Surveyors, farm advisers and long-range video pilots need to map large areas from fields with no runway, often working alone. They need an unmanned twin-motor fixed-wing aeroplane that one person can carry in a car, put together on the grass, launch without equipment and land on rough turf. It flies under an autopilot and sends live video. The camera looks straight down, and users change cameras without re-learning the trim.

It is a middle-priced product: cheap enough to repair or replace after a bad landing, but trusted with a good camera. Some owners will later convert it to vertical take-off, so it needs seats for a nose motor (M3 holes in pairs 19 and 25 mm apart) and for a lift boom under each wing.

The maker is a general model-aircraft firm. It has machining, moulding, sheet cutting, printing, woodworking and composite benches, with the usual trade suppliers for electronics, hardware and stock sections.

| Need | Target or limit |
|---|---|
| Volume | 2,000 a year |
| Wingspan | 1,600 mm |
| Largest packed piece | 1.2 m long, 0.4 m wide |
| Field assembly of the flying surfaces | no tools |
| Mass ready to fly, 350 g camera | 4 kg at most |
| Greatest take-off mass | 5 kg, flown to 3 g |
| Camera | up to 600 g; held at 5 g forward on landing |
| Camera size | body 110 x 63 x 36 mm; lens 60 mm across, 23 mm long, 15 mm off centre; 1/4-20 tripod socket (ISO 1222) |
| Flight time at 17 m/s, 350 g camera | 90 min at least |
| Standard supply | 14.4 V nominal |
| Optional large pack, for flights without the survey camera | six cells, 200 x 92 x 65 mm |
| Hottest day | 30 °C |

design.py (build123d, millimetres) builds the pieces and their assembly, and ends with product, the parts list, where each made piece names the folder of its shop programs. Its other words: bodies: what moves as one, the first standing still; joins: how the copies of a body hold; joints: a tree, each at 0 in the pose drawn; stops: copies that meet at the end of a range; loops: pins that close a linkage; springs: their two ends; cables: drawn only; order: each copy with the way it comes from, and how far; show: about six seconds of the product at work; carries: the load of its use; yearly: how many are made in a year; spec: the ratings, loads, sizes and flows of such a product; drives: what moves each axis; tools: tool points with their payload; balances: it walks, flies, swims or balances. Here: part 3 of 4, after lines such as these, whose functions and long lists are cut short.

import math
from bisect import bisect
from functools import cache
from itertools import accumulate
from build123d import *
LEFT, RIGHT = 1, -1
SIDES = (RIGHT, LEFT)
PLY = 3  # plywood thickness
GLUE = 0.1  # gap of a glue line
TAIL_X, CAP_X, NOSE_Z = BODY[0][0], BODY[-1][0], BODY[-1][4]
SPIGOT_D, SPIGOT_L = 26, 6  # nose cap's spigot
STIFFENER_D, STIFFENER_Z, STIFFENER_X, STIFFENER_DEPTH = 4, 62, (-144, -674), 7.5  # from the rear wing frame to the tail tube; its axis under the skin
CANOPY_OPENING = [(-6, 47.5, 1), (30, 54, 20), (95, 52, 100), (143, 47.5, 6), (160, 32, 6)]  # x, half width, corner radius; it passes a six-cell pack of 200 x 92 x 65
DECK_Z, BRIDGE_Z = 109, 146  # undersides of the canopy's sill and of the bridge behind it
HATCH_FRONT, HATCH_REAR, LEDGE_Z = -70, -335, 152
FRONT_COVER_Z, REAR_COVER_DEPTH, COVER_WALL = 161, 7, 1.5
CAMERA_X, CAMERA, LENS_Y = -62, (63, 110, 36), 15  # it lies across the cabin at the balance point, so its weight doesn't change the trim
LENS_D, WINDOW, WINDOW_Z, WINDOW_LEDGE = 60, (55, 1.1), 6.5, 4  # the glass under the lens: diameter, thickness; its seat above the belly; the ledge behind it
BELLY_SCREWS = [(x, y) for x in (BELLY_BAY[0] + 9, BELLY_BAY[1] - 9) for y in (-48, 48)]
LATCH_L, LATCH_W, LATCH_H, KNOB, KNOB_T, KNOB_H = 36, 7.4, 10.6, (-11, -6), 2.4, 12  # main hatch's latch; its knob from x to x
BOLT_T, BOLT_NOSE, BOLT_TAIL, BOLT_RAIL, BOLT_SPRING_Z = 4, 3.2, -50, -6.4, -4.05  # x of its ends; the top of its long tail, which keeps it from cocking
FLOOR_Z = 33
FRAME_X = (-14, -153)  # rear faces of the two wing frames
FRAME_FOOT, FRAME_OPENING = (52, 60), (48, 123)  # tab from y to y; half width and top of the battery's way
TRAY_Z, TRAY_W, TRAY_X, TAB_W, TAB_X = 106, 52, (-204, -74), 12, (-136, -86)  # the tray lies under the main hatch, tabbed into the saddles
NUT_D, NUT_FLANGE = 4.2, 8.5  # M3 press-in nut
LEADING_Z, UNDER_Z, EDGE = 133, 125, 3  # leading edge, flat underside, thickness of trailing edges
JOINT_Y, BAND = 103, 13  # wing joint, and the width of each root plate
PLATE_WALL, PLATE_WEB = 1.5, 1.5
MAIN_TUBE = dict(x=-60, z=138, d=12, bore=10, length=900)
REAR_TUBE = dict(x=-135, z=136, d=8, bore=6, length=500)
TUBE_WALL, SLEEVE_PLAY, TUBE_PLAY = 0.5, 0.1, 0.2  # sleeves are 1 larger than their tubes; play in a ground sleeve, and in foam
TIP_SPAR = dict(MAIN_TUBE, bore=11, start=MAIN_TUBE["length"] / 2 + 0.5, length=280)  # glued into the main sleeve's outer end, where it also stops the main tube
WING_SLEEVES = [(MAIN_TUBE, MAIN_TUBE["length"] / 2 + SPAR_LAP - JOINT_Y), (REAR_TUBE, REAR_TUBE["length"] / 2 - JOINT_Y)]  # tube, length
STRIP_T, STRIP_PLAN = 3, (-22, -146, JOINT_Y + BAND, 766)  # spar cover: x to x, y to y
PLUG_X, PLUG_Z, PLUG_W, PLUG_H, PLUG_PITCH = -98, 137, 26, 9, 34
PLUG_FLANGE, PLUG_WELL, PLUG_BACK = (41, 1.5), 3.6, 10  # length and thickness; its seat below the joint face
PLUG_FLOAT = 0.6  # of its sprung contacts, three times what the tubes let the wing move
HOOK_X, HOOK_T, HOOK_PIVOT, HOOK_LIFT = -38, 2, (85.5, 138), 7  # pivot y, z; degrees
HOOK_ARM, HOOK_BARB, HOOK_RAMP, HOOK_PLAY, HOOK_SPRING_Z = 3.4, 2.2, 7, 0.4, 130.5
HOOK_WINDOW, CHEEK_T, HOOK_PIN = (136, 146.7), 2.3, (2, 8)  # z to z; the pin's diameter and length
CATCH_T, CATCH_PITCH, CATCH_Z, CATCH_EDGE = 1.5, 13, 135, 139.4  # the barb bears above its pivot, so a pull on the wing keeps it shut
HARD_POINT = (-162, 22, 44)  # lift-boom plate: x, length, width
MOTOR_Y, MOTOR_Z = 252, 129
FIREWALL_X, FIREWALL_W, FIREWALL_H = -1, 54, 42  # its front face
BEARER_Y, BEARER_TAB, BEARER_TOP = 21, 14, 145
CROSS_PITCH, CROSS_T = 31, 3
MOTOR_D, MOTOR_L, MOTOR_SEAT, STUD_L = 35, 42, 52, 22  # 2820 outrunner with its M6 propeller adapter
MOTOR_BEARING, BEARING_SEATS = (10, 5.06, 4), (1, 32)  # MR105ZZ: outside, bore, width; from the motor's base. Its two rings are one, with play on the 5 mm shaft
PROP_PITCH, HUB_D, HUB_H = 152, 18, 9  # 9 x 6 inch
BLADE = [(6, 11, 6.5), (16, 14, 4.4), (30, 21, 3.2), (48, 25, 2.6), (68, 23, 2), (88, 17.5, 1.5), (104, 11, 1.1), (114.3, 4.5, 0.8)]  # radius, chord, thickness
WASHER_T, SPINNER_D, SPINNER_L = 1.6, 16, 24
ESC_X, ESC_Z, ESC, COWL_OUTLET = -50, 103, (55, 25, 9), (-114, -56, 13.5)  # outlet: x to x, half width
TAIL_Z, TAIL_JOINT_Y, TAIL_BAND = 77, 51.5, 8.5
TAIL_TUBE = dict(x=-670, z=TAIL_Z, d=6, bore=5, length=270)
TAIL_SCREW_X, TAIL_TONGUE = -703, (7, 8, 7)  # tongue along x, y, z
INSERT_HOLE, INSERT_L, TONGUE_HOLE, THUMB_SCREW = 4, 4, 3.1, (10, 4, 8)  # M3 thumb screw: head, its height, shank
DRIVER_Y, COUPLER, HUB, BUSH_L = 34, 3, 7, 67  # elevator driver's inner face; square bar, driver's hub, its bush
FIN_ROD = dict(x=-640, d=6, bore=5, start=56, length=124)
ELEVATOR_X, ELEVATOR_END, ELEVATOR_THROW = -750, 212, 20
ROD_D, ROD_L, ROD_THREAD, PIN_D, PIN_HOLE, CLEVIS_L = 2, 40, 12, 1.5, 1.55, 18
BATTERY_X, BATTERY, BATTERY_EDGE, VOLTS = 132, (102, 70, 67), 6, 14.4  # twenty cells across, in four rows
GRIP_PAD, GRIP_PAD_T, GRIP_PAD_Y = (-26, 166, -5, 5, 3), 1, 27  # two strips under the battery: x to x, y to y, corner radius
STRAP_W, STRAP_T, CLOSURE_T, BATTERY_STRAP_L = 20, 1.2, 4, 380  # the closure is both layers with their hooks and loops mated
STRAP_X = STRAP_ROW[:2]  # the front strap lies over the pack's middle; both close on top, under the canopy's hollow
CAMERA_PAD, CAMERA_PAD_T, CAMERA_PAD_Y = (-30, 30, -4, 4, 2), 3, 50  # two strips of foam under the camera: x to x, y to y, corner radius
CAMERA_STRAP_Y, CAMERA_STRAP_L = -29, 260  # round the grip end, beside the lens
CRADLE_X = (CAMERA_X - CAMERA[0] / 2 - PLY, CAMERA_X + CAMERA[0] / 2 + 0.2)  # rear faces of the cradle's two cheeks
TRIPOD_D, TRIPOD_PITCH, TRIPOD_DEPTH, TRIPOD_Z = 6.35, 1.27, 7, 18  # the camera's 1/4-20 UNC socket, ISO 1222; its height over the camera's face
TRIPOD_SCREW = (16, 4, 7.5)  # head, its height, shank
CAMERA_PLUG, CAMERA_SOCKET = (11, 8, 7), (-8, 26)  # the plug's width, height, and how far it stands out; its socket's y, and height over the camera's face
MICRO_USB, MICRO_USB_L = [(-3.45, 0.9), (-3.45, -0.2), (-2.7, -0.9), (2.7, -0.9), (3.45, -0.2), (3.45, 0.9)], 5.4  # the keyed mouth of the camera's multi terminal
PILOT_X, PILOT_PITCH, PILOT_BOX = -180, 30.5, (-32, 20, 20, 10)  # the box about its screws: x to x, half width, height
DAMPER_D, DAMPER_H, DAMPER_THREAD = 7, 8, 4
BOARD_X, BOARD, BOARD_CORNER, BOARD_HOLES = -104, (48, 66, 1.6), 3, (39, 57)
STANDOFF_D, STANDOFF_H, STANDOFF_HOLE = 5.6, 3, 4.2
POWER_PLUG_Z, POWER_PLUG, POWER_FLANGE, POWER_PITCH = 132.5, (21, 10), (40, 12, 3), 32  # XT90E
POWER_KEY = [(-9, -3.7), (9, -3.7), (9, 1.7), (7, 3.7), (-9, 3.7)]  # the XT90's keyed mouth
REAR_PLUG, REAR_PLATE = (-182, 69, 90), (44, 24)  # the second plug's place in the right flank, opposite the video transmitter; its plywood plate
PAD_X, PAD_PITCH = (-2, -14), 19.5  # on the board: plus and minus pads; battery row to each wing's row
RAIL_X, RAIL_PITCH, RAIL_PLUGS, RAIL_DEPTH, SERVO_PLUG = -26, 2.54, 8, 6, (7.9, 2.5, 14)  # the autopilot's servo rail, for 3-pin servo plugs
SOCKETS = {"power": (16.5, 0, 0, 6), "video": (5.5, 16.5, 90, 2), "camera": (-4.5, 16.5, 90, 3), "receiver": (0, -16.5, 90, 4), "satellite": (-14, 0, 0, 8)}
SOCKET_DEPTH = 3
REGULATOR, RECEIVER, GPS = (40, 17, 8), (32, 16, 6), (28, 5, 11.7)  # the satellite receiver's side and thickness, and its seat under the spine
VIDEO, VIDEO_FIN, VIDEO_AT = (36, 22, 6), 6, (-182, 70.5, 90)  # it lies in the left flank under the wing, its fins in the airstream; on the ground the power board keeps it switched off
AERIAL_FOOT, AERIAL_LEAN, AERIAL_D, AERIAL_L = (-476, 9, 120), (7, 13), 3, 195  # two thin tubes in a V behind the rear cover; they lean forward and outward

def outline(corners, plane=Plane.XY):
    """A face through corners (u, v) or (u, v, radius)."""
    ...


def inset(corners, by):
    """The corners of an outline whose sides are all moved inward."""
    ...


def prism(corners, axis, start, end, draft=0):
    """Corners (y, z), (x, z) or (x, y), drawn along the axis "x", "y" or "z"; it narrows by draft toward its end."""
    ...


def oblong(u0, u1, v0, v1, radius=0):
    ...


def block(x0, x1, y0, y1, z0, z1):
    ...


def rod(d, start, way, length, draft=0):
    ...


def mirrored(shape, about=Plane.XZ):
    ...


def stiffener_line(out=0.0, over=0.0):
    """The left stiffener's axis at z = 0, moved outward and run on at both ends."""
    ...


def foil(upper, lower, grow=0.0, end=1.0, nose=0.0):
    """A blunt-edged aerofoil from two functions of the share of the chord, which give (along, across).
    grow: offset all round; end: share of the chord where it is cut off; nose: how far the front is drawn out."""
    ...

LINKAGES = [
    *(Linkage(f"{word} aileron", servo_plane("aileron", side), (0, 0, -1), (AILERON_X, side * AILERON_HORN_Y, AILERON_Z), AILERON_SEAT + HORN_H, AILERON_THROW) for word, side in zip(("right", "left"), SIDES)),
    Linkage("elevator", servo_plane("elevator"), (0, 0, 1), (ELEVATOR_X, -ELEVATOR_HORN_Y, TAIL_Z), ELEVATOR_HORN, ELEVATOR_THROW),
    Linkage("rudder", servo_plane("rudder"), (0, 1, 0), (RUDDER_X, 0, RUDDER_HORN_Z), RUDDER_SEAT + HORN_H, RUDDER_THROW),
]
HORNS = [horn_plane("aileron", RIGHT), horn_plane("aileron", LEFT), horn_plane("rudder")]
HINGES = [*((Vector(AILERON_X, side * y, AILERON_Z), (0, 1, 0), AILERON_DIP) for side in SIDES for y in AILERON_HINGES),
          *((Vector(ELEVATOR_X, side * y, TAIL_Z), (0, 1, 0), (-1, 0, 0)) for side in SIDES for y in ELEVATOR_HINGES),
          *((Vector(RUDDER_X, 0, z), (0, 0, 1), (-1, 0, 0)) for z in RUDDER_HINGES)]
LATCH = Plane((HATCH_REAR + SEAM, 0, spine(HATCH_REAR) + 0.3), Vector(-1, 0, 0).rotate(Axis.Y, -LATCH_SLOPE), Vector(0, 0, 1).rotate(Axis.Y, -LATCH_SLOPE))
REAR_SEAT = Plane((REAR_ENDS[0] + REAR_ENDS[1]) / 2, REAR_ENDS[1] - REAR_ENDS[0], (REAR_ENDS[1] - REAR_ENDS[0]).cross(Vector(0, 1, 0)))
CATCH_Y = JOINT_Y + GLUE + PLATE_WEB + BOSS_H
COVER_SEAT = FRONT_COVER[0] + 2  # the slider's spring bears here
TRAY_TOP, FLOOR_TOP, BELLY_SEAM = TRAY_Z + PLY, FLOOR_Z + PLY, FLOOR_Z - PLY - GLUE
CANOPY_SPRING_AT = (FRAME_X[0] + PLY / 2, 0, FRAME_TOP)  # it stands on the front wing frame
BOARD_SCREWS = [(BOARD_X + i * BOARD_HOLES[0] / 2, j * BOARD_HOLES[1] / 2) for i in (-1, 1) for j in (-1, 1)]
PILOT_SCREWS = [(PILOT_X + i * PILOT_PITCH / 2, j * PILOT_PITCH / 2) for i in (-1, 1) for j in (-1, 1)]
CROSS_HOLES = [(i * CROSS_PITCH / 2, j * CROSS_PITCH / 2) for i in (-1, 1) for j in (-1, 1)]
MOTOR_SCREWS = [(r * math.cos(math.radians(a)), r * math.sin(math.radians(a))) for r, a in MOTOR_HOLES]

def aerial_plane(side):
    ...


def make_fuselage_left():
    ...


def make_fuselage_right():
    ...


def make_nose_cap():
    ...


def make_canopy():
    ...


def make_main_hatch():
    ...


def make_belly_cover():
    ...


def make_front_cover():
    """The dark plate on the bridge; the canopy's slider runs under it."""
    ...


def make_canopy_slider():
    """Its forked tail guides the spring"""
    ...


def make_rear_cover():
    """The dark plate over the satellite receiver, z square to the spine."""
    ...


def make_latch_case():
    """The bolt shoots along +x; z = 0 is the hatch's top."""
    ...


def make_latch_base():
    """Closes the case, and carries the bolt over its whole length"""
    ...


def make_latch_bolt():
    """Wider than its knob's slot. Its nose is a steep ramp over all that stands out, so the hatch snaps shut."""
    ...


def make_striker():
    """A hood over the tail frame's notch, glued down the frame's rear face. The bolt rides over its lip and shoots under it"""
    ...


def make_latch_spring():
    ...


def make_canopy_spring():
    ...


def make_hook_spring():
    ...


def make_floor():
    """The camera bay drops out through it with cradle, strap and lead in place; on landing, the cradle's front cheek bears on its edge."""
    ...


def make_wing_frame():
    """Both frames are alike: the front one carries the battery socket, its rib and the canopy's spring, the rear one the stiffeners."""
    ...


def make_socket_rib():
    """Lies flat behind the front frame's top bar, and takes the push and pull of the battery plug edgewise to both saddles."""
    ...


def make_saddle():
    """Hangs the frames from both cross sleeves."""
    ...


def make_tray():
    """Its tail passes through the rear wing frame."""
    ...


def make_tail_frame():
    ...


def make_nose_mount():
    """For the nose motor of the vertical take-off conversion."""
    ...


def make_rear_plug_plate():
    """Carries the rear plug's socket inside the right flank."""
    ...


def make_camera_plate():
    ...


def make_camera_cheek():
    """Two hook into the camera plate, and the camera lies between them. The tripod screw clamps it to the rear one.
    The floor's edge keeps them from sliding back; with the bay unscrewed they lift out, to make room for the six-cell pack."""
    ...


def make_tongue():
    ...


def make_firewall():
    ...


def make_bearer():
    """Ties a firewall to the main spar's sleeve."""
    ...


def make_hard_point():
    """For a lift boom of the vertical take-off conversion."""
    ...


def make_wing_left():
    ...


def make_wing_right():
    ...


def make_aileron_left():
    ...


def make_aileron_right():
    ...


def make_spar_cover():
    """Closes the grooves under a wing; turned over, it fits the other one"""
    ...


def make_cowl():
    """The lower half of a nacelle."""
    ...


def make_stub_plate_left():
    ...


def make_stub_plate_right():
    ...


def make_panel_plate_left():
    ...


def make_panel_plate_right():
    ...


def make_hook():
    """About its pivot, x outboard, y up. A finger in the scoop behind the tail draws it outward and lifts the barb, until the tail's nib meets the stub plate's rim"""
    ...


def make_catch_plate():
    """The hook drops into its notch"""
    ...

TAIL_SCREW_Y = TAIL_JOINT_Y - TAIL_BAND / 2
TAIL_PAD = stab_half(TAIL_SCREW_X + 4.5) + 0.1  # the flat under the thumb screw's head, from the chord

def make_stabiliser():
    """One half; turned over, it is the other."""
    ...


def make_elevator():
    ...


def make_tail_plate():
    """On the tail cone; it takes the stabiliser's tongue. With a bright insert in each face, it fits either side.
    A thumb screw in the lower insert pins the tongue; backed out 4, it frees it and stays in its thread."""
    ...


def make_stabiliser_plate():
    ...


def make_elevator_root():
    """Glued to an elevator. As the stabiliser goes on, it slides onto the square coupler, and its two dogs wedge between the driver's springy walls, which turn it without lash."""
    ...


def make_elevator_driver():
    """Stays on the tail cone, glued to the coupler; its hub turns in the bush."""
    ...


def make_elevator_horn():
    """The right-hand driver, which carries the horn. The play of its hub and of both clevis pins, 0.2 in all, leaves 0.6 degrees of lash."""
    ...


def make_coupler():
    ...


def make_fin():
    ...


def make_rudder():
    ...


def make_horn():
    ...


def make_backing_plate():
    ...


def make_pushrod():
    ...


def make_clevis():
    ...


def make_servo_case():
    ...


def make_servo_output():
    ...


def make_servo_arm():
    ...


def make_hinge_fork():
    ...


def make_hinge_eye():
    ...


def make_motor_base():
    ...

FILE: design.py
def make_motor_bearing():
    outside, bore, wide = MOTOR_BEARING
    with BuildPart() as bearing:
        add(tube(outside, bore, wide, 0.15))
        add([Pos(0, 0, z) * tube(outside - 1.4, bore + 1.2, 0.2) for z in (0, wide - 0.2)], mode=Mode.SUBTRACT)  # the shields lie back
    return bearing.part


def make_motor_stator():
    with BuildPart() as stator:
        add(rod(28, (0, 0, 11), (0, 0, 1), 20))
        add(rod(26, (0, 0, 7), (0, 0, 1), 28))
        Cylinder(6, 3 * MOTOR_L, mode=Mode.SUBTRACT)
        with PolarLocations(12, 12):
            Box(8, 1.2, 3 * MOTOR_L, mode=Mode.SUBTRACT)
    return stator.part


def make_motor_bell():
    with BuildPart() as bell:
        with BuildSketch(Plane.XZ):
            Polygon((0, 1), (2.5, 1), (2.5, MOTOR_L - 5.5), (14.3, MOTOR_L - 5.5), (14.3, 6.6), (MOTOR_D / 2, 6.6), (MOTOR_D / 2, MOTOR_L - 4), (14, MOTOR_L), (9, MOTOR_L), (9, MOTOR_L + 3),
                    (7, MOTOR_L + 4), (7, MOTOR_SEAT), (3, MOTOR_SEAT), (3, MOTOR_SEAT + STUD_L - 0.5), (2.5, MOTOR_SEAT + STUD_L), (0, MOTOR_SEAT + STUD_L), align=None)
        revolve(axis=Axis.Z)
        with BuildSketch(Plane.XY.offset(MOTOR_L - 6)):
            with PolarLocations(11.6, 6):
                RectangleRounded(4.4, 7.5, 1.5)
        extrude(amount=7, mode=Mode.SUBTRACT)
    return bell.part


def make_motor_cross():
    with BuildPart() as cross:
        with BuildSketch():
            Circle(15.5)
            for angle in (45, 135):
                SlotCenterToCenter(CROSS_PITCH * math.sqrt(2), 7.5, rotation=angle)
            Circle(5, mode=Mode.SUBTRACT)
            with Locations(*CROSS_HOLES):
                Circle(1.6, mode=Mode.SUBTRACT)
        extrude(amount=CROSS_T)
        with Locations(*[Plane((x, y, 0), z_dir=(0, 0, -1)) for x, y in MOTOR_SCREWS]):
            CounterSinkHole(1.6, 3.36, counter_sink_angle=90)
    return cross.part


@cache
def make_propeller_left():
    """Turns right-handed about +z."""
    sections = []
    for radius, chord, thick in BLADE:
        twist = min(math.degrees(math.atan(PROP_PITCH / (2 * math.pi * radius))), 8 + 1.3 * radius)
        shape = foil(lambda s: (chord * (0.42 - s), thick * (0.15 * s + 1.8 * math.sqrt(s) * (1 - s))), lambda s: (chord * (0.42 - s), -thick * (0.15 * s + 0.8 * math.sqrt(s) * (1 - s))))
        sections.append(Plane.YZ.offset(radius) * Pos(0, HUB_H / 2 - 0.15 * thick) * Rot(0, 0, twist) * shape)
    blade = Solid.make_loft(sections)
    with BuildPart() as propeller:
        add(rod(HUB_D, (0, 0, 0), (0, 0, 1), HUB_H))
        add([blade, blade.rotate(Axis.Z, 180)])
        Cylinder(3.03, 3 * HUB_H, mode=Mode.SUBTRACT)
    return propeller.part


def make_propeller_right():
    return mirrored(make_propeller_left())


def make_spinner_nut():
    with BuildPart() as nut:
        with BuildSketch(Plane.XZ):
            with BuildLine():
                Polyline((0, SPINNER_L), (0, 14), (3, 14), (3, 0), (SPINNER_D / 2, 0), (SPINNER_D / 2, 4))
                ThreePointArc((SPINNER_D / 2, 4), (6.3, 14), (1.5, SPINNER_L))
                Line((1.5, SPINNER_L), (0, SPINNER_L))
            make_face()
        revolve(axis=Axis.Z)
        add(rod(2.5, (-10, 0, 17), (1, 0, 0), 20), mode=Mode.SUBTRACT)  # for a tommy bar
    return nut.part


# ================================================================ bought equipment and standard parts
def tube(outside, bore, length, lead_in=0):
    with BuildPart() as part:
        with BuildSketch():
            Circle(outside / 2)
            if bore:
                Circle(bore / 2, mode=Mode.SUBTRACT)
        extrude(amount=length)
        if lead_in:
            chamfer(part.edges().filter_by(GeomType.CIRCLE).group_by(SortBy.RADIUS)[-1], lead_in)
    return part.part


def packet(long, wide, high, edge=1.5):
    """A shrink-wrapped or cased unit standing on z = 0."""
    with BuildPart() as unit:
        with Locations((0, 0, high / 2)):
            Box(long, wide, high)
        fillet(unit.edges(), edge)
    return unit.part


def make_speed_controller():
    long, wide, high = ESC
    with BuildPart() as esc:
        add(packet(long - 10, wide, high))
        add([rod(high - 1, (-long / 2, y, high / 2), (1, 0, 0), 8) for y in (-5, 5)])  # capacitors
        with Locations((0, 0, high)):
            with GridLocations(0, 4, 1, 5):
                Box(long - 20, 1.6, 2, mode=Mode.SUBTRACT)  # heat sink
    return esc.part


def wing_connector(nose):
    """z toward the joint, from the flange's seat: two power contacts and four signal contacts.
    The half with the nose is the live one, on the fuselage: its contacts lie inside the nose. The bare pins are on the wing."""
    face = PLUG_WELL
    with BuildPart() as connector:
        add(prism(oblong(-PLUG_W / 2, PLUG_W / 2, -PLUG_H / 2, PLUG_H / 2, 1.5), "z", -PLUG_BACK, face))
        with BuildSketch():
            RectangleRounded(PLUG_FLANGE[0], PLUG_H, 3)
            with GridLocations(PLUG_PITCH, 0, 2, 1):
                Circle(1.3, mode=Mode.SUBTRACT)
        extrude(amount=PLUG_FLANGE[1])
        keyed = [(-11, -3), (11, -3), (11, 1.5), (9.5, 3), (-11, 3)]
        contacts = [(-7, 0, 3.5), (7, 0, 3.5), *((x, y, 1) for x in (-1.3, 1.3) for y in (-1.3, 1.3))]
        if nose:
            add(prism([(-x, y) for x, y in keyed], "z", face, face + 6))
            add([rod(d + PLUG_FLOAT, (x, y, face), (0, 0, 1), 6) for x, y, d in contacts], mode=Mode.SUBTRACT)  # the springs that grip the pins aren't drawn
        else:
            add(prism(inset(keyed, -PLUG_FLOAT / 2), "z", face - 6.2, face), mode=Mode.SUBTRACT)
            add([rod(d, (x, y, face - 6.2), (0, 0, 1), 5.5) for x, y, d in contacts])
    return connector.part

def make_power_socket():
    wide, high = POWER_PLUG
    with BuildPart() as socket:  # XT90E, z toward its mouth; the frame lies between z = -3 and 0
        add(block(-wide / 2, wide / 2, -high / 2, high / 2, -14, 4))
        with BuildSketch(Plane.XY.offset(-PLY)):
            RectangleRounded(*POWER_FLANGE[:2], 3)
            with GridLocations(POWER_PITCH, 0, 2, 1):
                Circle(1.5, mode=Mode.SUBTRACT)
        extrude(amount=-POWER_FLANGE[2])
        add(prism(POWER_KEY, "z", -6, 4), mode=Mode.SUBTRACT)
    return socket.part


def make_power_plug():
    wide, high = POWER_PLUG
    with BuildPart() as plug:
        add(prism(oblong(-wide / 2, wide / 2, -high / 2, high / 2, 2), "z", 4, 15))
        add(prism(inset(POWER_KEY, -0.015), "z", -5.8, 4))
    return plug.part


def make_autopilot():
    rear, front, half, high = PILOT_BOX
    with BuildPart() as pilot:
        add(prism(oblong(rear, front, -half, half, 4), "z", 0, high))
        with Locations((0, 0, high)):
            with GridLocations(PILOT_PITCH, PILOT_PITCH, 2, 2):
                CounterBoreHole(1.7, 3.2, 3)
            for x, y, turn, contacts in SOCKETS.values():
                with Locations((x, y)):
                    Box(4, 1.25 * contacts + 2.5, 2 * SOCKET_DEPTH, rotation=(0, 0, turn), mode=Mode.SUBTRACT)
        with Locations((RAIL_X, 0, high)):
            Box(SERVO_PLUG[0] + 0.4, RAIL_PLUGS * RAIL_PITCH + 0.4, 2 * RAIL_DEPTH, mode=Mode.SUBTRACT)
        with BuildSketch(Plane.XY.offset(high - RAIL_DEPTH)):
            with Locations((RAIL_X, 0)):
                with GridLocations(RAIL_PITCH, RAIL_PITCH, 3, RAIL_PLUGS):
                    Rectangle(0.64, 0.64)
        extrude(amount=RAIL_DEPTH - 0.2)
    return pilot.part


def make_servo_plug():
    long, wide, high = SERVO_PLUG
    with BuildPart() as plug:
        extrude(outline([(-long / 2, -wide / 2, 0.8), (long / 2, -wide / 2, 0.8), (long / 2, wide / 2), (-long / 2, wide / 2)]), amount=high)
        with BuildSketch():
            with GridLocations(RAIL_PITCH, 0, 3, 1):
                Rectangle(0.62, 0.62)
        extrude(amount=RAIL_DEPTH + 1, mode=Mode.SUBTRACT)
    return plug.part


def make_video_transmitter():
    long, wide, high = VIDEO
    with BuildPart() as video:
        add(prism(oblong(-long / 2, long / 2, -wide / 2, wide / 2, 1.5), "z", 0, high))
        with BuildSketch(Plane.XY.offset(high)):
            with GridLocations(0, 3.6, 1, 6):
                Rectangle(long - 4, 1)
        extrude(amount=VIDEO_FIN)
    return video.part


def make_power_board():
    with BuildPart() as board:
        with BuildSketch():
            RectangleRounded(*BOARD[:2], BOARD_CORNER)
            with GridLocations(*BOARD_HOLES, 2, 2):
                Circle(STANDOFF_HOLE / 2, mode=Mode.SUBTRACT)
            with Locations(*[(x, row * PAD_PITCH) for x in PAD_X for row in (-1, 0, 1)]):
                Circle(3.75 / 2, mode=Mode.SUBTRACT)  # for the heavy wires
        extrude(amount=BOARD[2])
    return board.part


def make_gps():
    side, thick, _ = GPS
    with BuildPart() as gps:  # its square seat sets the compass's heading
        add(block(-side / 2, side / 2, -side / 2, side / 2, 0, thick))
        add(prism(oblong(-12.5, 12.5, -12.5, 12.5, 2), "z", thick, thick + 3.8))  # patch aerial
    return gps.part


def camera_base(y, z):
    """A place on the camera's base, z out of it and y up."""
    return Plane((-CAMERA[0] / 2, y, z), (0, -1, 0), (-1, 0, 0))


def make_camera():
    """Lies on its face, the lens down and its base aft."""
    with BuildPart() as camera:
        add(packet(*CAMERA, 4))
        add(rod(LENS_D, (0, LENS_Y, 1), (0, 0, -1), 15))
        add(rod(LENS_D - 6, (0, LENS_Y, -14), (0, 0, -1), 9))
        add(rod(42, (0, LENS_Y, -23), (0, 0, 1), 3, 50), mode=Mode.SUBTRACT)
        add(block(-24, 24, -22, 46, CAMERA[2] - 0.6, CAMERA[2]), mode=Mode.SUBTRACT)  # screen
        add(rod(TRIPOD_D, (-CAMERA[0] / 2, LENS_Y, TRIPOD_Z), (1, 0, 0), TRIPOD_DEPTH), mode=Mode.SUBTRACT)
        add(camera_base(*CAMERA_SOCKET) * prism(MICRO_USB, "z", 0, -MICRO_USB_L - 0.2), mode=Mode.SUBTRACT)
    return camera.part


def make_camera_pad():
    """One cushions each end of the camera."""
    with BuildPart() as cushion:
        extrude(outline(oblong(*CAMERA_PAD)), amount=CAMERA_PAD_T)
    return cushion.part


def strap(wide, high, length):
    """A closed loop round something that stands on plywood at z = 0, and under that plywood. The rest of its length is the closure, across the top and on down one side."""
    lap = length - 2 * (wide + high + PLY + 2 * STRAP_T)
    closure = (-wide / 2, wide / 2 + CLOSURE_T, high + wide - lap) if lap > wide else (-lap / 2, lap / 2, high - STRAP_T)
    with BuildPart() as band:
        add(prism(oblong(-wide / 2 - STRAP_T, wide / 2 + STRAP_T, -PLY - STRAP_T, high + STRAP_T, 1.6), "x", -STRAP_W / 2, STRAP_W / 2))
        add(prism(oblong(*closure, high + CLOSURE_T, 2), "x", -STRAP_W / 2, STRAP_W / 2))
        add(prism(oblong(-wide / 2, wide / 2, -PLY, high, 0.4), "x", -STRAP_W / 2, STRAP_W / 2), mode=Mode.SUBTRACT)
    return band.part


def make_camera_plug():
    """Angled; z out of the camera, its lead leaves along y."""
    wide, high, proud = CAMERA_PLUG
    with BuildPart() as plug:
        add(prism(oblong(-wide / 2, wide / 2, -high / 2, high / 2, 2), "z", 0, proud))
        add(prism(inset(MICRO_USB, -0.015), "z", 0, -MICRO_USB_L))
    return plug.part


def make_tripod_screw():
    head, high, length = TRIPOD_SCREW
    with BuildPart() as screw:  # 1/4-20 UNC; it stands 4.5 out of the cheek, to ISO 1222
        add([tube(head, 0, high, 0.5), rod(TRIPOD_D, (0, 0, 0), (0, 0, -1), length - 0.6), rod(TRIPOD_D, (0, 0, 0.6 - length), (0, 0, -1), 0.6, 45)])
        with PolarLocations(head / 2 + 0.2, 24):
            Cylinder(0.6, 2 * high, mode=Mode.SUBTRACT)
        with Locations((0, 0, high)):
            Box(head, 1.8, 3, mode=Mode.SUBTRACT)  # for a coin
    return screw.part


def make_stiffener():
    """The left one, sprung into the curve of the wall."""
    axis = stiffener_line()
    with BuildPart() as stiffener:
        with BuildSketch(Plane(axis @ 0, z_dir=axis % 0)):
            Circle(STIFFENER_D / 2)
            Circle(STIFFENER_D / 2 - TUBE_WALL, mode=Mode.SUBTRACT)
        sweep(path=axis)
    return stiffener.part


def make_insert():
    with BuildPart() as insert:  # its knurl, which melts 0.3 into the wall, is drawn smooth
        add(tube(INSERT_HOLE + 0.08, 3, INSERT_L))
    return insert.part


def make_thumb_screw():
    head, high, length = THUMB_SCREW
    with BuildPart() as screw:  # M3
        add([tube(head, 0, high, 0.5), rod(3, (0, 0, 0), (0, 0, -1), length - 0.4), rod(3, (0, 0, 0.4 - length), (0, 0, -1), 0.4, 45)])
        with PolarLocations(head / 2 + 0.2, 16):
            Cylinder(0.6, 2 * high, mode=Mode.SUBTRACT)
    return screw.part


def make_battery_pad():
    with BuildPart() as non_slip:
        extrude(outline(oblong(*GRIP_PAD)), amount=GRIP_PAD_T)
    return non_slip.part


def make_press_nut():
    with BuildPart() as nut:  # flange on z = 0, barrel below; its knurl, which bites 0.3 into the wood, is drawn smooth
        add(rod(NUT_FLANGE, (0, 0, 0), (0, 0, 1), 0.8))
        add(rod(NUT_D, (0, 0, 0), (0, 0, -1), PLY - 0.2))
        Cylinder(1.5, 10, mode=Mode.SUBTRACT)
    return nut.part


def make_standoff():
    with BuildPart() as standoff:  # its shank's knurl, which cuts 0.25 into the board, is drawn smooth
        add([rod(STANDOFF_D, (0, 0, 0), (0, 0, 1), STANDOFF_H), rod(STANDOFF_HOLE + 0.08, (0, 0, STANDOFF_H), (0, 0, 1), 1.5)])
        Cylinder(1.6, 12, mode=Mode.SUBTRACT)
    return standoff.part


def make_damper():
    with BuildPart() as damper:  # rubber between a stud below and a tapped bush above
        add([tube(DAMPER_D, 0, DAMPER_H, 0.3), rod(3, (0, 0, 0), (0, 0, -1), DAMPER_THREAD)])
        add(rod(3, (0, 0, DAMPER_H), (0, 0, -1), DAMPER_THREAD), mode=Mode.SUBTRACT)
    return damper.part


def make_hook_pin():
    d, length = HOOK_PIN
    with BuildPart() as pin:  # ISO 8746
        with BuildSketch():
            Circle(d / 2)
            for angle in (-17, 17):  # a ridge stands up on both sides of each groove
                with PolarLocations(0.935, 3, start_angle=angle):
                    Circle(0.14)
            with PolarLocations(d / 2, 3):
                Rectangle(0.4, 0.4, rotation=45, mode=Mode.SUBTRACT)
        extrude(amount=0.6 - length)
        add([rod(d - 0.04, (0, 0, 0.6 - length), (0, 0, -1), 0.6, 20), rod(3.5, (0, 0, 0), (0, 0, 1), 1.2, 35)])
    return pin.part


def make_rod_nut():
    with BuildPart() as nut:  # ISO 4032, M2
        with BuildSketch():
            RegularPolygon(2, 6, major_radius=False)
            Circle(ROD_D / 2, mode=Mode.SUBTRACT)
        extrude(amount=1.6)
    return nut.part


def cap_screw(length):
    with BuildPart() as screw:  # ISO 4762, M3
        add([rod(5.5, (0, 0, 0), (0, 0, 1), 3), rod(3, (0, 0, 0), (0, 0, -1), length)])
        with BuildSketch(Plane.XY.offset(3)):
            RegularPolygon(1.25, 6, major_radius=False)
        extrude(amount=-1.6, mode=Mode.SUBTRACT)
    return screw.part


def countersunk_screw(length):
    with BuildPart() as screw:  # ISO 10642, M3
        add([rod(6.72, (0, 0, 0), (0, 0, -1), 1.86, 45), rod(3, (0, 0, -1), (0, 0, -1), length - 1)])
        with BuildSketch():
            RegularPolygon(1, 6, major_radius=False)
        extrude(amount=-1.3, mode=Mode.SUBTRACT)
    return screw.part


def tapping_screw(length):
    with BuildPart() as screw:  # 2.2, pan head
        with BuildSketch(Plane.XZ):
            Polygon((0, -length), (0.2, -length), (1.1, 1.8 - length), (1.1, 0), (2.1, 0), (2.1, 1.1), (1.4, 1.8), (0, 1.8), align=None)
        revolve(axis=Axis.Z)
        with Locations((0, 0, 1.8)):
            Box(2.2, 0.5, 1.8, mode=Mode.SUBTRACT)
            Box(0.5, 2.2, 1.8, mode=Mode.SUBTRACT)
    return screw.part


# ================================================================ where the copies stand
def at(origin, z=(0, 0, 1), x=None):
    return Plane(origin, x_dir=x, z_dir=z).location


def motor_at(side):
    return at((FIREWALL_X + CROSS_T, side * MOTOR_Y, MOTOR_Z), (1, 0, 0), (0, 1, 0))


def connector_at(side, way):
    """way: -1 on the fuselage, 1 on the wing panel."""
    return at((PLUG_X, side * (JOINT_Y + way * (GLUE + PLUG_WELL)), PLUG_Z), (0, -side * way, 0), (side * way, 0, 0))


def catch_at(side):
    return at((HOOK_X, side * CATCH_Y, CATCH_Z), (0, side, 0), (-side, 0, 0))


def tail_at(side):
    """The right half of the tail is the left one turned over."""
    return Location() if side == LEFT else Pos(0, 0, 2 * TAIL_Z) * Rot(180, 0, 0)


def across(spar, start, side=LEFT):
    return at((spar["x"], side * start, spar["z"]), (0, side, 0))


def sleeve(spar, length):
    return tube(spar["d"] + 2 * TUBE_WALL, spar["d"] + SLEEVE_PLAY, length)


def carbon(spar):
    return tube(spar["d"], spar["bore"], spar["length"], 0.3)


FLIP = Rot(180, 0, 0)
COUPLER_AT = Pos(ELEVATOR_X, 0, TAIL_Z)
POWER_AT = at((FRAME_X[0] + PLY, 0, POWER_PLUG_Z), (1, 0, 0), (0, 1, 0))
REAR_POWER_AT = at((REAR_PLUG[0], -REAR_PLUG[1], REAR_PLUG[2]), (0, -1, 0), (1, 0, 0))
BOARD_AT = Plane((BOARD_X, 0, TRAY_TOP + STANDOFF_H), (-1, 0, 0), (0, 0, 1))  # heavy wires forward, small plugs aft
PILOT_AT = Vector(PILOT_X, 0, TRAY_TOP + DAMPER_H)
RAIL = [PILOT_AT + Vector(RAIL_X, (k - (RAIL_PLUGS - 1) / 2) * RAIL_PITCH, PILOT_BOX[3] - RAIL_DEPTH) for k in range(RAIL_PLUGS)]
CAMERA_AT = Vector(CAMERA_X, 0, FLOOR_Z + CAMERA_PAD_T)
CAMERA_PLUG_AT = Pos(CAMERA_AT) * camera_base(*CAMERA_SOCKET).location
SLEEVE_START = JOINT_Y + GLUE
REGULATOR_AT, RECEIVER_AT = (PILOT_X, 31), (PILOT_X, -31)

if __name__ == "__main__":
    stabiliser, elevator, cowl, spar_cover = make_stabiliser(), make_elevator(), make_cowl(), make_spar_cover()
    tail_plate, stabiliser_plate, elevator_root, latch_spring = make_tail_plate(), make_stabiliser_plate(), make_elevator_root(), make_latch_spring()
    wing_frame, saddle, tongue, firewall, bearer, hard_point = make_wing_frame(), make_saddle(), make_tongue(), make_firewall(), make_bearer(), make_hard_point()
    hook, catch_plate, hook_spring, horn, backing_plate = make_hook(), make_catch_plate(), make_hook_spring(), make_horn(), make_backing_plate()
    servo_case, servo_output, servo_arm, pushrod, clevis = make_servo_case(), make_servo_output(), make_servo_arm(), make_pushrod(), make_clevis()
    hinge_fork, hinge_eye, press_nut, esc = make_hinge_fork(), make_hinge_eye(), make_press_nut(), make_speed_controller()
    motor_base, motor_stator, motor_bell, motor_cross, spinner_nut = make_motor_base(), make_motor_stator(), make_motor_bell(), make_motor_cross(), make_spinner_nut()
    root_socket, root_plug, short_screw, tail_screw, motor_screw = wing_connector(True), wing_connector(False), tapping_screw(6.5), make_thumb_screw(), countersunk_screw(8)
    screw_6, screw_8, screw_10, rod_nut, motor_bearing = cap_screw(6), cap_screw(8), cap_screw(10), make_rod_nut(), make_motor_bearing()
    hook_pin, damper, standoff, stiffener, tail_insert = make_hook_pin(), make_damper(), make_standoff(), make_stiffener(), make_insert()
    servo_plug, battery_pad, camera_pad, camera_cheek = make_servo_plug(), make_battery_pad(), make_camera_pad(), make_camera_cheek()
    power_socket, power_plug = make_power_socket(), make_power_plug()
    assembly = Compound(children=[
        Location() * make_fuselage_right(),  # Fuselage right-1
        Location() * make_fuselage_left(),  # Fuselage left-1
        Location() * make_nose_cap(),  # Nose cap-1
        Location() * make_canopy(),  # Canopy-1
        Location() * make_main_hatch(),  # Main hatch-1
        Location() * make_belly_cover(),  # Belly cover-1
        Location() * make_front_cover(),  # Front cover-1
        Location() * make_canopy_slider(),  # Canopy slider-1
        REAR_SEAT.location * make_rear_cover(),  # Rear cover-1
        LATCH.location * make_latch_case(),  # Latch case-1
        LATCH.location * make_latch_base(),  # Latch base-1
        LATCH.location * make_latch_bolt(),  # Latch bolt-1
        Location() * make_striker(),  # Striker-1
        Pos(CANOPY_SPRING_AT) * make_canopy_spring(),  # Canopy spring-1
        at((COVER_SEAT, 0, FRONT_COVER_Z + 2.2), (1, 0, 0)) * latch_spring,  # Latch spring-1
        LATCH.location * at((-LATCH_L + COVER_WALL, 0, BOLT_SPRING_Z), (1, 0, 0)) * latch_spring,  # Latch spring-2
        Pos(CANOPY_OPENING[-1][0], 0, DECK_Z - 0.2 - PLY) * tongue,  # Tongue-1
        Pos(HATCH_FRONT, 0, LEDGE_Z - PLY) * tongue,  # Tongue-2
        Pos(0, 0, FLOOR_Z) * make_floor(),  # Floor-1
        *[Plane.YZ.offset(x).location * wing_frame for x in FRAME_X],  # Wing frame
        Pos(0, 0, FRAME_OPENING[1]) * make_socket_rib(),  # Socket rib-1
        *[Plane.XZ.offset(-y).location * saddle for y in (-TRAY_W, TRAY_W + PLY)],  # Saddle
        Pos(0, 0, TRAY_Z) * make_tray(),  # Tray-1
        Plane.YZ.offset(HATCH_REAR - PLY).location * make_tail_frame(),  # Tail frame-1
        at((CAP_X - SPIGOT_L - PLY - GLUE, 0, NOSE_Z), (1, 0, 0), (0, 1, 0)) * make_nose_mount(),  # Nose mount-1
        Pos(0, 0, FLOOR_Z - PLY) * make_camera_plate(),  # Camera plate-1
        *[at((x, LENS_Y, FLOOR_Z), (1, 0, 0), (0, 1, 0)) * camera_cheek for x in CRADLE_X],  # Camera cheek
        *[Pos(0, 0, STIFFENER_Z) * turn * stiffener for turn in (FLIP, Location())],  # Stiffener
        across(MAIN_TUBE, GLUE - JOINT_Y) * sleeve(MAIN_TUBE, 2 * (JOINT_Y - GLUE)),  # Main cross sleeve-1
        across(REAR_TUBE, GLUE - JOINT_Y) * sleeve(REAR_TUBE, 2 * (JOINT_Y - GLUE)),  # Rear cross sleeve-1
        across(MAIN_TUBE, -MAIN_TUBE["length"] / 2) * carbon(MAIN_TUBE),  # Main tube-1
        across(REAR_TUBE, -REAR_TUBE["length"] / 2) * carbon(REAR_TUBE),  # Rear tube-1
        Location() * make_stub_plate_right(),  # Stub plate right-1
        Location() * make_stub_plate_left(),  # Stub plate left-1
        *[at((HOOK_X - side * HOOK_T / 2, side * HOOK_PIVOT[0], HOOK_PIVOT[1]), (side, 0, 0), (0, side, 0)) * hook for side in SIDES],  # Hook
        *[at((HOOK_X + HOOK_T / 2 + 0.15 + CHEEK_T, side * HOOK_PIVOT[0], HOOK_PIVOT[1]), (1, 0, 0)) * hook_pin for side in SIDES],  # Hook pin
        *[at((HOOK_X, side * (JOINT_Y - GLUE - PLATE_WEB), HOOK_SPRING_Z), (0, -side, 0)) * hook_spring for side in SIDES],  # Hook spring
        *[connector_at(side, -1) * root_socket for side in SIDES],  # Root socket
        *[connector_at(side, 1) * root_plug for side in SIDES],  # Root plug
        *[connector_at(side, way) * Pos(x * PLUG_PITCH / 2, 0, PLUG_FLANGE[1]) * short_screw for way in (-1, 1) for side in SIDES for x in (-1, 1)],  # Connector screw
        Location() * make_wing_right(),  # Wing right-1
        Location() * make_wing_left(),  # Wing left-1
        Location() * make_panel_plate_right(),  # Panel plate right-1
        Location() * make_panel_plate_left(),  # Panel plate left-1
        *[catch_at(side) * catch_plate for side in SIDES],  # Catch plate
        *[catch_at(side) * Pos(x * CATCH_PITCH / 2, 0, CATCH_T) * short_screw for side in SIDES for x in (-1, 1)],  # Catch screw
        *[across(MAIN_TUBE, SLEEVE_START, side) * sleeve(*WING_SLEEVES[0]) for side in SIDES],  # Main sleeve
        *[across(REAR_TUBE, SLEEVE_START, side) * sleeve(*WING_SLEEVES[1]) for side in SIDES],  # Rear sleeve
        *[across(TIP_SPAR, TIP_SPAR["start"], side) * carbon(TIP_SPAR) for side in SIDES],  # Tip spar
        *[place * spar_cover for place in (Pos(0, 0, UNDER_Z + STRIP_T) * FLIP, Pos(0, 0, UNDER_Z))],  # Spar cover
        *[Pos(HARD_POINT[0], side * MOTOR_Y, UNDER_Z) * hard_point for side in SIDES],  # Hard point
        *[Pos(0, (side - 1) * MOTOR_Y, 0) * cowl for side in SIDES],  # Cowl
        *[motor_at(side) * Pos(0, 0, -CROSS_T - PLY) * firewall for side in SIDES],  # Firewall
        *[Plane.XZ.offset(-side * MOTOR_Y - y).location * bearer for side in SIDES for y in (-BEARER_Y, BEARER_Y + PLY)],  # Bearer
        *[motor_at(side) * Pos(0, 0, -CROSS_T) * motor_cross for side in SIDES],  # Motor cross
        *[motor_at(side) * motor_base for side in SIDES],  # Motor base
        *[motor_at(side) * Pos(0, 0, z) * motor_bearing for side in SIDES for z in BEARING_SEATS],  # Motor bearing
        *[motor_at(side) * motor_stator for side in SIDES],  # Motor stator
        *[motor_at(side) * motor_bell for side in SIDES],  # Motor bell
        *[motor_at(side) * Pos(x, y, -CROSS_T) * FLIP * motor_screw for side in SIDES for x, y in MOTOR_SCREWS],  # Motor screw
        *[motor_at(side) * Pos(x, y, 0) * screw_8 for side in SIDES for x, y in CROSS_HOLES],  # Cross screw
        motor_at(RIGHT) * Pos(0, 0, MOTOR_SEAT) * make_propeller_right(),  # Propeller right-1
        motor_at(LEFT) * Pos(0, 0, MOTOR_SEAT) * make_propeller_left(),  # Propeller left-1
        *[motor_at(side) * Pos(0, 0, MOTOR_SEAT + HUB_H) * tube(SPINNER_D, 6.2, WASHER_T) for side in SIDES],  # Propeller washer
        *[motor_at(side) * Pos(0, 0, MOTOR_SEAT + HUB_H + WASHER_T) * spinner_nut for side in SIDES],  # Spinner nut
        *[Pos(ESC_X, side * MOTOR_Y, ESC_Z) * esc for side in SIDES],  # Speed controller
        Location() * make_aileron_right(),  # Aileron right-1
        Location() * make_aileron_left(),  # Aileron left-1
        *[tail_at(side) * tail_plate for side in SIDES],  # Tail plate
        *[tail_at(side) * stabiliser_plate for side in SIDES],  # Stabiliser plate
        *[tail_at(side) * stabiliser for side in SIDES],  # Stabiliser
        *[tail_at(side) * elevator for side in SIDES],  # Elevator
        *[tail_at(side) * COUPLER_AT * elevator_root for side in SIDES],  # Elevator root
        *[Pos(TAIL_SCREW_X, side * TAIL_SCREW_Y, TAIL_Z + z) * tail_insert for z in (-TAIL_PAD, TAIL_PAD - INSERT_L) for side in SIDES],  # Tail insert
        *[Pos(TAIL_SCREW_X, side * TAIL_SCREW_Y, TAIL_Z - TAIL_PAD - 0.02) * FLIP * tail_screw for side in SIDES],  # Tail screw
        across(TAIL_TUBE, -TAIL_TUBE["length"] / 2) * carbon(TAIL_TUBE),  # Tail tube-1
        COUPLER_AT * make_elevator_horn(),  # Elevator horn-1
        COUPLER_AT * make_elevator_driver(),  # Elevator driver-1
        COUPLER_AT * make_coupler(),  # Coupler-1
        at((ELEVATOR_X, -BUSH_L / 2, TAIL_Z), (0, 1, 0)) * tube(HUB + 2 * TUBE_WALL, HUB, BUSH_L),  # Elevator bush-1
        Location() * make_fin(),  # Fin-1
        Pos(FIN_ROD["x"], 0, FIN_ROD["start"]) * carbon(FIN_ROD),  # Fin rod-1
        Location() * make_rudder(),  # Rudder-1
        *[at(centre, line, (1, 0, 0)) * hinge_fork for centre, line, way in HINGES],  # Hinge fork
        *[at(centre, line, way) * hinge_eye for centre, line, way in HINGES],  # Hinge eye
        *[plane.location * horn for plane in HORNS],  # Horn
        *[plane.location * backing_plate for plane in HORNS[:2]],  # Aileron backing plate
        HORNS[2].location * backing_plate,  # Rudder backing plate-1
        *[link.servo.location * servo_case for link in LINKAGES],  # Servo case
        *[link.servo.location * servo_output for link in LINKAGES],  # Servo output
        *[link.arm.location * servo_arm for link in LINKAGES],  # Servo arm
        *[link.rod.location * pushrod for link in LINKAGES],  # Pushrod
        *[plane.location * clevis for link in LINKAGES for plane in link.clevises],  # Clevis
        *[plane.location * at((CLEVIS_L, 0, 0), (1, 0, 0), (0, 1, 0)) * rod_nut for link in LINKAGES for plane in link.clevises],  # Rod nut
        *[plane.location * Pos(0, 0, -2.5) * tube(PIN_D, 0, 5, 0.2) for link in LINKAGES for plane in link.clevises],  # Clevis pin
        *[motor_at(side) * Pos(x, y, -CROSS_T - PLY) * FLIP * press_nut for side in SIDES for x, y in CROSS_HOLES],  # Firewall nut
        *[Pos(HARD_POINT[0], side * MOTOR_Y, UNDER_Z + PLY) * press_nut for side in SIDES],  # Boom nut
        *[Pos(x, y, FLOOR_TOP) * press_nut for x, y in BELLY_SCREWS],  # Floor nut
        *[Pos(x, y, TRAY_Z) * FLIP * press_nut for x, y in PILOT_SCREWS + BOARD_SCREWS],  # Tray nut
        *[Pos(x, y, FLOOR_Z - PLY) * FLIP * screw_6 for x, y in BELLY_SCREWS],  # Belly screw
        *[Pos(x, y, TRAY_TOP) * damper for x, y in PILOT_SCREWS],  # Damper
        Pos(PILOT_AT) * make_autopilot(),  # Autopilot-1
        *[Pos(place) * servo_plug for place in RAIL],  # Servo plug
        *[Pos(x, y, TRAY_TOP + DAMPER_H + PILOT_BOX[3] - 3) * screw_10 for x, y in PILOT_SCREWS],  # Autopilot screw
        *[Pos(x, y, TRAY_TOP) * standoff for x, y in BOARD_SCREWS],  # Standoff
        BOARD_AT.location * make_power_board(),  # Power board-1
        *[Pos(x, y, TRAY_TOP + STANDOFF_H + BOARD[2]) * screw_8 for x, y in BOARD_SCREWS],  # Board screw
        Pos(*REGULATOR_AT, TRAY_TOP) * packet(*REGULATOR),  # Regulator-1
        Pos(*RECEIVER_AT, TRAY_TOP) * packet(*RECEIVER),  # Receiver-1
        at(VIDEO_AT, (0, 1, 0), (1, 0, 0)) * make_video_transmitter(),  # Video transmitter-1
        REAR_SEAT.location * Pos(0, 0, -GPS[2]) * make_gps(),  # Satellite receiver-1
        *[aerial_plane(side).location * tube(AERIAL_D, AERIAL_D - 1, AERIAL_L) for side in SIDES],  # Aerial
        *[place * power_socket for place in (POWER_AT, REAR_POWER_AT)],  # Battery socket
        *[place * Pos(side * POWER_PITCH / 2, 0, 0) * screw_6 for place in (POWER_AT, REAR_POWER_AT) for side in SIDES],  # Socket screw
        POWER_AT * power_plug,  # Battery plug-1
        REAR_POWER_AT * power_plug,  # Rear plug-1
        REAR_POWER_AT * Pos(0, 0, -PLY) * make_rear_plug_plate(),  # Rear plug plate-1
        *[Pos(0, side * GRIP_PAD_Y, FLOOR_TOP) * battery_pad for side in SIDES],  # Battery pad
        Pos(BATTERY_X, 0, FLOOR_TOP + GRIP_PAD_T) * packet(*BATTERY, BATTERY_EDGE),  # Battery-1
        *[Pos(x, 0, FLOOR_TOP) * strap(BATTERY[1], BATTERY[2] + GRIP_PAD_T, BATTERY_STRAP_L) for x in STRAP_X],  # Battery strap
        *[Pos(CAMERA_X, side * CAMERA_PAD_Y, FLOOR_Z) * camera_pad for side in SIDES],  # Camera pad
        Pos(CAMERA_AT) * make_camera(),  # Camera-1
        Pos(CAMERA_AT) * camera_base(LENS_Y, TRIPOD_Z).offset(PLY).location * make_tripod_screw(),  # Tripod screw-1
        CAMERA_PLUG_AT * make_camera_plug(),  # Camera plug-1
        Pos(CAMERA_X, CAMERA_STRAP_Y, FLOOR_Z) * Rot(0, 0, 90) * strap(CAMERA[0], CAMERA[2] + CAMERA_PAD_T, CAMERA_STRAP_L),  # Camera strap-1
        Pos(CAMERA_X, LENS_Y, WINDOW_Z - WINDOW[1]) * tube(WINDOW[0], 0, WINDOW[1]),  # Lens window-1
    ])


# ================================================================ the product
def copies(name, *numbers):
    return [f"{name}-{k}" for k in numbers]


def run_of(name, first, count):
    return copies(name, *range(first, first + count))


def put(names, way=None, travel=60, **more):
    return {"put": [names] if isinstance(names, str) else names, **({"from": list(way), "travel": travel} if way else {}), **more}


def rod_group(n):
    link = LINKAGES[n - 1]
    return {"group": f"{link.name} rod", "steps": [put(f"Pushrod-{n}"), *(put(f"{name}-{k}", link.run * way, 20) for k, way in ((2 * n - 1, -1), (2 * n, 1)) for name in ("Rod nut", "Clevis"))]}


def made(name, material, finish):
    return {name: {"folder": name.lower().replace(" ", "_"), "material": material, "finish": finish}}


def bought(name, material, finish, grams, **more):
    return {"bought": name, "material": material, "finish": finish, "grams": grams, **more}


def carbon_tube(outside, bore, length):
    grams = round(math.pi / 4 * (outside ** 2 - bore ** 2) * length * 0.00155, 1)
    return bought(f"carbon fibre tube {outside:g} x {bore:g} x {length:.0f}", "carbon fibre", "black plastic", grams)


def thread(male, d, pitch, start, end):
    return {"male": male, "d": d, "pitch": pitch, "from": list(start), "to": list(end)}


UP, DOWN, FORE, AFT, PORT, STARBOARD = (0, 0, 1), (0, 0, -1), (1, 0, 0), (-1, 0, 0), (0, 1, 0), (0, -1, 0)
HANDS = [(1, "right", RIGHT), (2, "left", LEFT)]
HALVES = ["Fuselage right-1", "Fuselage left-1"]
WHITE, DARK, BLACK = "#f1f1ed plastic", "#34373c plastic", "black plastic"

MOTOR = "brushless outrunner motor 2820, 900 KV, 4S, 40 A, with M6 propeller adapter"
SERVO = "digital micro servo 13 g, metal gears, 5 V, 0.22 N m"
PIN_HINGE = "nylon pin hinge 3 x 34"

pieces = {
    **{k: v for name in ("Fuselage right", "Fuselage left", "Nose cap", "Canopy", "Main hatch", "Belly cover", "Wing right", "Wing left", "Spar cover", "Cowl", "Aileron right", "Aileron left",
                         "Stabiliser", "Elevator", "Fin", "Rudder") for k, v in made(name, "foam", WHITE).items()},
    **{k: v for name in ("Front cover", "Rear cover", "Latch case", "Latch base", "Tail plate", "Stabiliser plate", "Elevator root") for k, v in made(name, "ASA", DARK).items()},
    **{k: v for name in ("Stub plate right", "Stub plate left", "Panel plate right", "Panel plate left") for k, v in made(name, "PA6-GF30", DARK).items()},
    **{k: v for name in ("Canopy slider", "Latch bolt", "Elevator horn", "Elevator driver", "Horn") for k, v in made(name, "PA6", DARK).items()},
    **made("Striker", "ASA", WHITE),
    "Aileron backing plate": {"folder": "backing_plate", "material": "PA6", "finish": WHITE},
    "Rudder backing plate": {"folder": "backing_plate", "material": "PA6", "finish": DARK},
    **{k: v for name in ("Floor", "Wing frame", "Socket rib", "Saddle", "Tray", "Tail frame", "Nose mount", "Camera plate", "Camera cheek", "Tongue", "Bearer", "Hard point", "Rear plug plate")
       for k, v in made(name, "plywood", "plywood").items()},
    **made("Firewall", "plywood", "black paint"),
    **made("Hook", "stainless steel 304", "stainless steel"),
    **made("Catch plate", "stainless steel 304", "stainless steel"),
    **made("Coupler", "aluminium 6061-T6", "aluminium"),
    **made("Hook spring", "stainless steel 304", "stainless steel"),
    **made("Latch spring", "stainless steel 304", "stainless steel"),
    **made("Canopy spring", "stainless steel 304", "stainless steel"),
    "Pushrod": {"folder": "pushrod", "material": "stainless steel 304", "finish": "stainless steel",
                "threads": [thread(True, ROD_D, 0.4, (way * ROD_L / 2, 0, 0), (way * (ROD_L / 2 - ROD_THREAD), 0, 0)) for way in (-1, 1)]},
    **made("Battery pad", "rubber EPDM", "black rubber"),
    **made("Camera pad", "foam", "black rubber"),
    **made("Power board", "FR4", "green plastic"),
    **{f"{word} tube": carbon_tube(t["d"], t["bore"], t["length"]) for word, t in (("Main", MAIN_TUBE), ("Rear", REAR_TUBE), ("Tail", TAIL_TUBE))},
    **{f"{word} {kind}": carbon_tube(t["d"] + 2 * TUBE_WALL, t["d"] + SLEEVE_PLAY, length) for word, (t, in_wing) in zip(("Main", "Rear"), WING_SLEEVES)
       for kind, length in (("cross sleeve", 2 * JOINT_Y), ("sleeve", in_wing))},
    "Tip spar": carbon_tube(TIP_SPAR["d"], TIP_SPAR["bore"], TIP_SPAR["length"]),
    "Fin rod": carbon_tube(FIN_ROD["d"], FIN_ROD["bore"], FIN_ROD["length"]),
    "Elevator bush": carbon_tube(HUB + 2 * TUBE_WALL, HUB, BUSH_L),
    "Stiffener": carbon_tube(STIFFENER_D, STIFFENER_D - 2 * TUBE_WALL, stiffener_line().length),
    "Motor base": bought(MOTOR, "aluminium", "black anodised", 16, threads=[thread(False, 3, 0.5, (x, y, 0), (x, y, 6)) for x, y in MOTOR_SCREWS]),
    "Motor bearing": bought(MOTOR, "bearing steel", "steel", 1.2),
    "Motor stator": bought(MOTOR, "copper on silicon steel", "copper", 58),
    "Motor bell": bought(MOTOR, "aluminium and steel", "black anodised", 49, threads=[thread(True, 6, 1, (0, 0, MOTOR_SEAT + HUB_H - 2), (0, 0, MOTOR_SEAT + STUD_L))]),
    "Motor cross": bought("motor mounting cross for 35 mm outrunners, holes 19 / 25 and 44", "aluminium", "black anodised", 7),
    "Propeller right": bought("propeller 9 x 6 inch, two blades, clockwise seen from the front, bore 6", "glass-filled nylon", "#8b8b88 plastic", 15),
    "Propeller left": bought("propeller 9 x 6 inch, two blades, anticlockwise seen from the front, bore 6", "glass-filled nylon", "#8b8b88 plastic", 15),
    "Propeller washer": bought("propeller washer 6 x 16", "aluminium", "aluminium", 0.7),
    "Spinner nut": bought("spinner lock nut M6 x 16, self-locking with nylon insert", "aluminium", "black anodised", 7, threads=[thread(False, 6, 1, (0, 0, 0), (0, 0, 13))]),
    "Speed controller": bought("brushless speed controller 40 A, 3S to 6S, no regulator", "circuit board in heat-shrink", BLACK, 27),
    "Servo case": bought(SERVO, "pa6, glass-filled", BLACK, 12.3),
    "Servo output": bought(SERVO, "brass", "brass", 0.9),
    "Servo arm": bought("servo arm 15 mm, 21-tooth spline, with its screw", "pom", "white plastic", 0.4),
    "Clevis": bought("nylon clevis M2 for a snap-in pin", "pa6", "white plastic", 0.25, threads=[thread(False, ROD_D, 0.4, (CLEVIS_L, 0, 0), (8.5, 0, 0))]),
    "Rod nut": {"bought": "ISO4032 M2"},
    "Clevis pin": bought("barbed steel clevis pin 1.5 x 5", "steel", "steel", 0.07),  # its barb is drawn smooth
    "Hinge fork": bought(PIN_HINGE, "pa6", "white plastic", 0.13),
    "Hinge eye": bought(PIN_HINGE, "pa6", "white plastic", 0.13),
    "Hook pin": bought("grooved pin 2 x 8, round head, steel, ISO 8746", "mild steel", "zinc steel", 0.25),
    "Root socket": bought("wing connector socket, panel mount, blind-mate, with shrouded female contacts that float by 0.6, 2 for 40 A and 4 for signals", "pa6 and gold-plated brass", BLACK, 7),
    "Root plug": bought("wing connector plug, panel mount, blind-mate, 2 power pins 40 A and 4 signal pins", "pa6 and gold-plated brass", BLACK, 7),
    "Connector screw": {"bought": "TAPPING 2.2x6.5"},
    "Catch screw": {"bought": "TAPPING 2.2x6.5"},
    "Tail screw": bought("knurled thumb screw M3 x 8, head 10, with a nylon locking patch", "aluminium", "black anodised", 0.9, threads=[thread(True, 3, 0.5, (0, 0, 0), (0, 0, -THUMB_SCREW[2]))]),
    "Tail insert": bought("heat-set insert M3 x 4, knurled, nickel-plated", "brass", "nickel", 0.25, threads=[thread(False, 3, 0.5, (0, 0, 0), (0, 0, INSERT_L))]),
    # the screws of motors and electrics, and the dampers' studs, are set with removable thread locker
    "Motor screw": {"bought": "ISO10642 M3x8"},
    "Cross screw": {"bought": "ISO4762 M3x8"},
    "Belly screw": {"bought": "ISO4762 M3x6"},
    "Socket screw": {"bought": "ISO4762 M3x6"},
    "Board screw": {"bought": "ISO4762 M3x8"},
    "Autopilot screw": {"bought": "ISO4762 M3x10"},
    **{f"{word} nut": bought("flanged press-in nut M3, knurled, for 3 mm plywood", "steel", "zinc steel", 0.45, threads=[thread(False, 3, 0.5, (0, 0, 0.8), (0, 0, 0.2 - PLY))])
       for word in ("Firewall", "Boom", "Floor", "Tray")},
    "Standoff": bought("broaching spacer 3.2 x 3 for circuit boards, knurled shank", "steel", "zinc steel", 0.5),
    "Damper": bought("rubber buffer mount 7 x 8 M3, stud 4 mm and tapped hole", "rubber and steel", "black rubber", 1,
                     threads=[thread(True, 3, 0.5, (0, 0, 0), (0, 0, -DAMPER_THREAD)), thread(False, 3, 0.5, (0, 0, DAMPER_H), (0, 0, DAMPER_H - DAMPER_THREAD))]),
    "Autopilot": bought("flight controller board (autopilot), 7 to 26 V 2 W, with its own 5 V converter, gyroscopes, accelerometers, barometer, video overlay, a 3.3 V switching output, "
                        "JST GH sockets and a separate servo rail of 8 x 3 pins at 2.54 for 6 A, holes 30.5", "circuit board in ABS case", "#2a2d33 plastic", 26),
    "Servo plug": bought("servo plug, 3 contacts at 2.54, 3 A each", "pa6 and gold-plated brass", BLACK, 0.3),
    "Regulator": bought("switching regulator 7 to 26 V in, 5 V 5 A out, current-limited, with two output leads", "circuit board in heat-shrink", "blue plastic", 11),
    "Receiver": bought("two-way radio receiver with telemetry, 5 V, serial port, two aerial leads", "circuit board in heat-shrink", BLACK, 5),
    "Aerial": bought(f"whip aerial in a plastic tube {AERIAL_D} x {AERIAL_L}", "pom", "white plastic", 1.2),
    "Video transmitter": bought("video transmitter 5.8 GHz with built-in aerial and heat sink, 7 to 26 V, 3 W", "circuit board in finned aluminium case", "red anodised", 14),
    "Satellite receiver": bought("satellite receiver with compass, 5 V, 28 x 28", "circuit board and ceramic", "#b9a48a plastic", 14),
    "Battery socket": bought("power connector XT90E, panel mount, 90 A, aircraft side, two M3 nuts in its flange", "pa6 and gold-plated brass", "yellow plastic", 10,
                             threads=[thread(False, 3, 0.5, (side * POWER_PITCH / 2, 0, -PLY), (side * POWER_PITCH / 2, 0, -PLY - POWER_FLANGE[2])) for side in SIDES]),
    "Battery plug": bought("power connector XT90-S anti-spark, 90 A, battery side", "pa6 and gold-plated brass", "yellow plastic", 8),
    "Rear plug": bought("loop plug XT90-S anti-spark, 90 A, its two contacts joined", "pa6 and gold-plated brass", "yellow plastic", 9),
    "Battery": bought("lithium-ion flight battery pack 4S5P of 20 A 18650 cells, 14.4 V, 15 Ah, 100 A, with a 100 A strip fuse on its plus terminal, protection board on its charging lead only, thermistor and balance lead",
                      "cells in heat-shrink", "#1f4fa3 plastic", 966),
    "Battery strap": bought(f"hook-and-loop strap {STRAP_W} x {BATTERY_STRAP_L}", "fabric", "black fabric", 5),
    "Camera strap": bought(f"hook-and-loop strap {STRAP_W} x {CAMERA_STRAP_L}", "fabric", "black fabric", 4),
    "Camera": bought("mirrorless camera with 16 mm lens, own cell, shutter lead and composite video output", "plastic, magnesium and glass", BLACK, 350,
                     threads=[thread(False, TRIPOD_D, TRIPOD_PITCH, (-CAMERA[0] / 2, LENS_Y, TRIPOD_Z), (TRIPOD_DEPTH - CAMERA[0] / 2, LENS_Y, TRIPOD_Z))]),
    "Tripod screw": bought("knurled camera screw 1/4-20 UNC x 7.5, head 16, with a nylon locking patch", "aluminium", "black anodised", 2.6,
                           threads=[thread(True, TRIPOD_D, TRIPOD_PITCH, (0, 0, 0), (0, 0, -TRIPOD_SCREW[2]))]),
    "Camera plug": bought("angled multi-terminal plug (micro USB shell) of the camera's shutter and video lead", "pvc and plated brass", BLACK, 1.5),
    "Lens window": bought("optical window 55 x 1.1, toughened", "glass", "clear", 6.5),
}

bodies = {"fuselage": HALVES, "canopy slider": ["Canopy slider-1"], "hatch bolt": ["Latch bolt-1"],
          "elevator": ["Coupler-1", "Elevator horn-1", "Elevator driver-1", *copies("Elevator root", 1, 2), *copies("Elevator", 1, 2), *run_of("Hinge eye", 7, 4)],
          "rudder": ["Rudder-1", "Horn-3", "Rudder backing plate-1", *run_of("Hinge eye", 11, 2)]}
glued = [HALVES, ["Nose cap-1", "Nose mount-1"], ["Tongue-1", "Canopy-1"], ["Tongue-2", "Main hatch-1"], ["Camera plate-1", "Belly cover-1"], ["Lens window-1", "Belly cover-1"],
         ["Latch case-1", "Main hatch-1"], ["Latch base-1", "Main hatch-1"], ["Latch base-1", "Latch case-1"], ["Striker-1", "Tail frame-1"],
         *([name, "Floor-1"] for name in copies("Battery pad", 1, 2)), *([name, "Camera plate-1"] for name in copies("Camera pad", 1, 2)), ["Video transmitter-1", HALVES[1]], ["Rear plug plate-1", HALVES[0]],
         *([name, half] for half in HALVES for name in ("Nose cap-1", "Floor-1", "Wing frame-1", "Wing frame-2", "Tail frame-1", "Nose mount-1", "Front cover-1", "Rear cover-1",
                                                        "Main cross sleeve-1", "Rear cross sleeve-1", "Elevator bush-1", "Fin-1", "Fin rod-1")),
         *([frame, name] for frame in copies("Wing frame", 1, 2) for name in ("Floor-1", "Saddle-1", "Saddle-2")), *(["Tray-1", name] for name in ("Wing frame-2", "Saddle-1", "Saddle-2")),
         *(["Socket rib-1", name] for name in ("Wing frame-1", "Saddle-1", "Saddle-2")),
         ["Fin rod-1", "Fin-1"], ["Servo case-3", HALVES[0]], ["Servo case-4", "Fin-1"], ["Horn-3", "Rudder-1"], ["Horn-3", "Rudder backing plate-1"],
         ["Elevator horn-1", "Coupler-1"], ["Elevator driver-1", "Coupler-1"],
         *([f"Hinge fork-{k}", "Fin-1"] for k in (11, 12)), *([f"Hinge eye-{k}", "Rudder-1"] for k in (11, 12))]
taped = [*([name, "Tray-1"] for name in ("Regulator-1", "Receiver-1")), *(["Satellite receiver-1", half] for half in HALVES)]
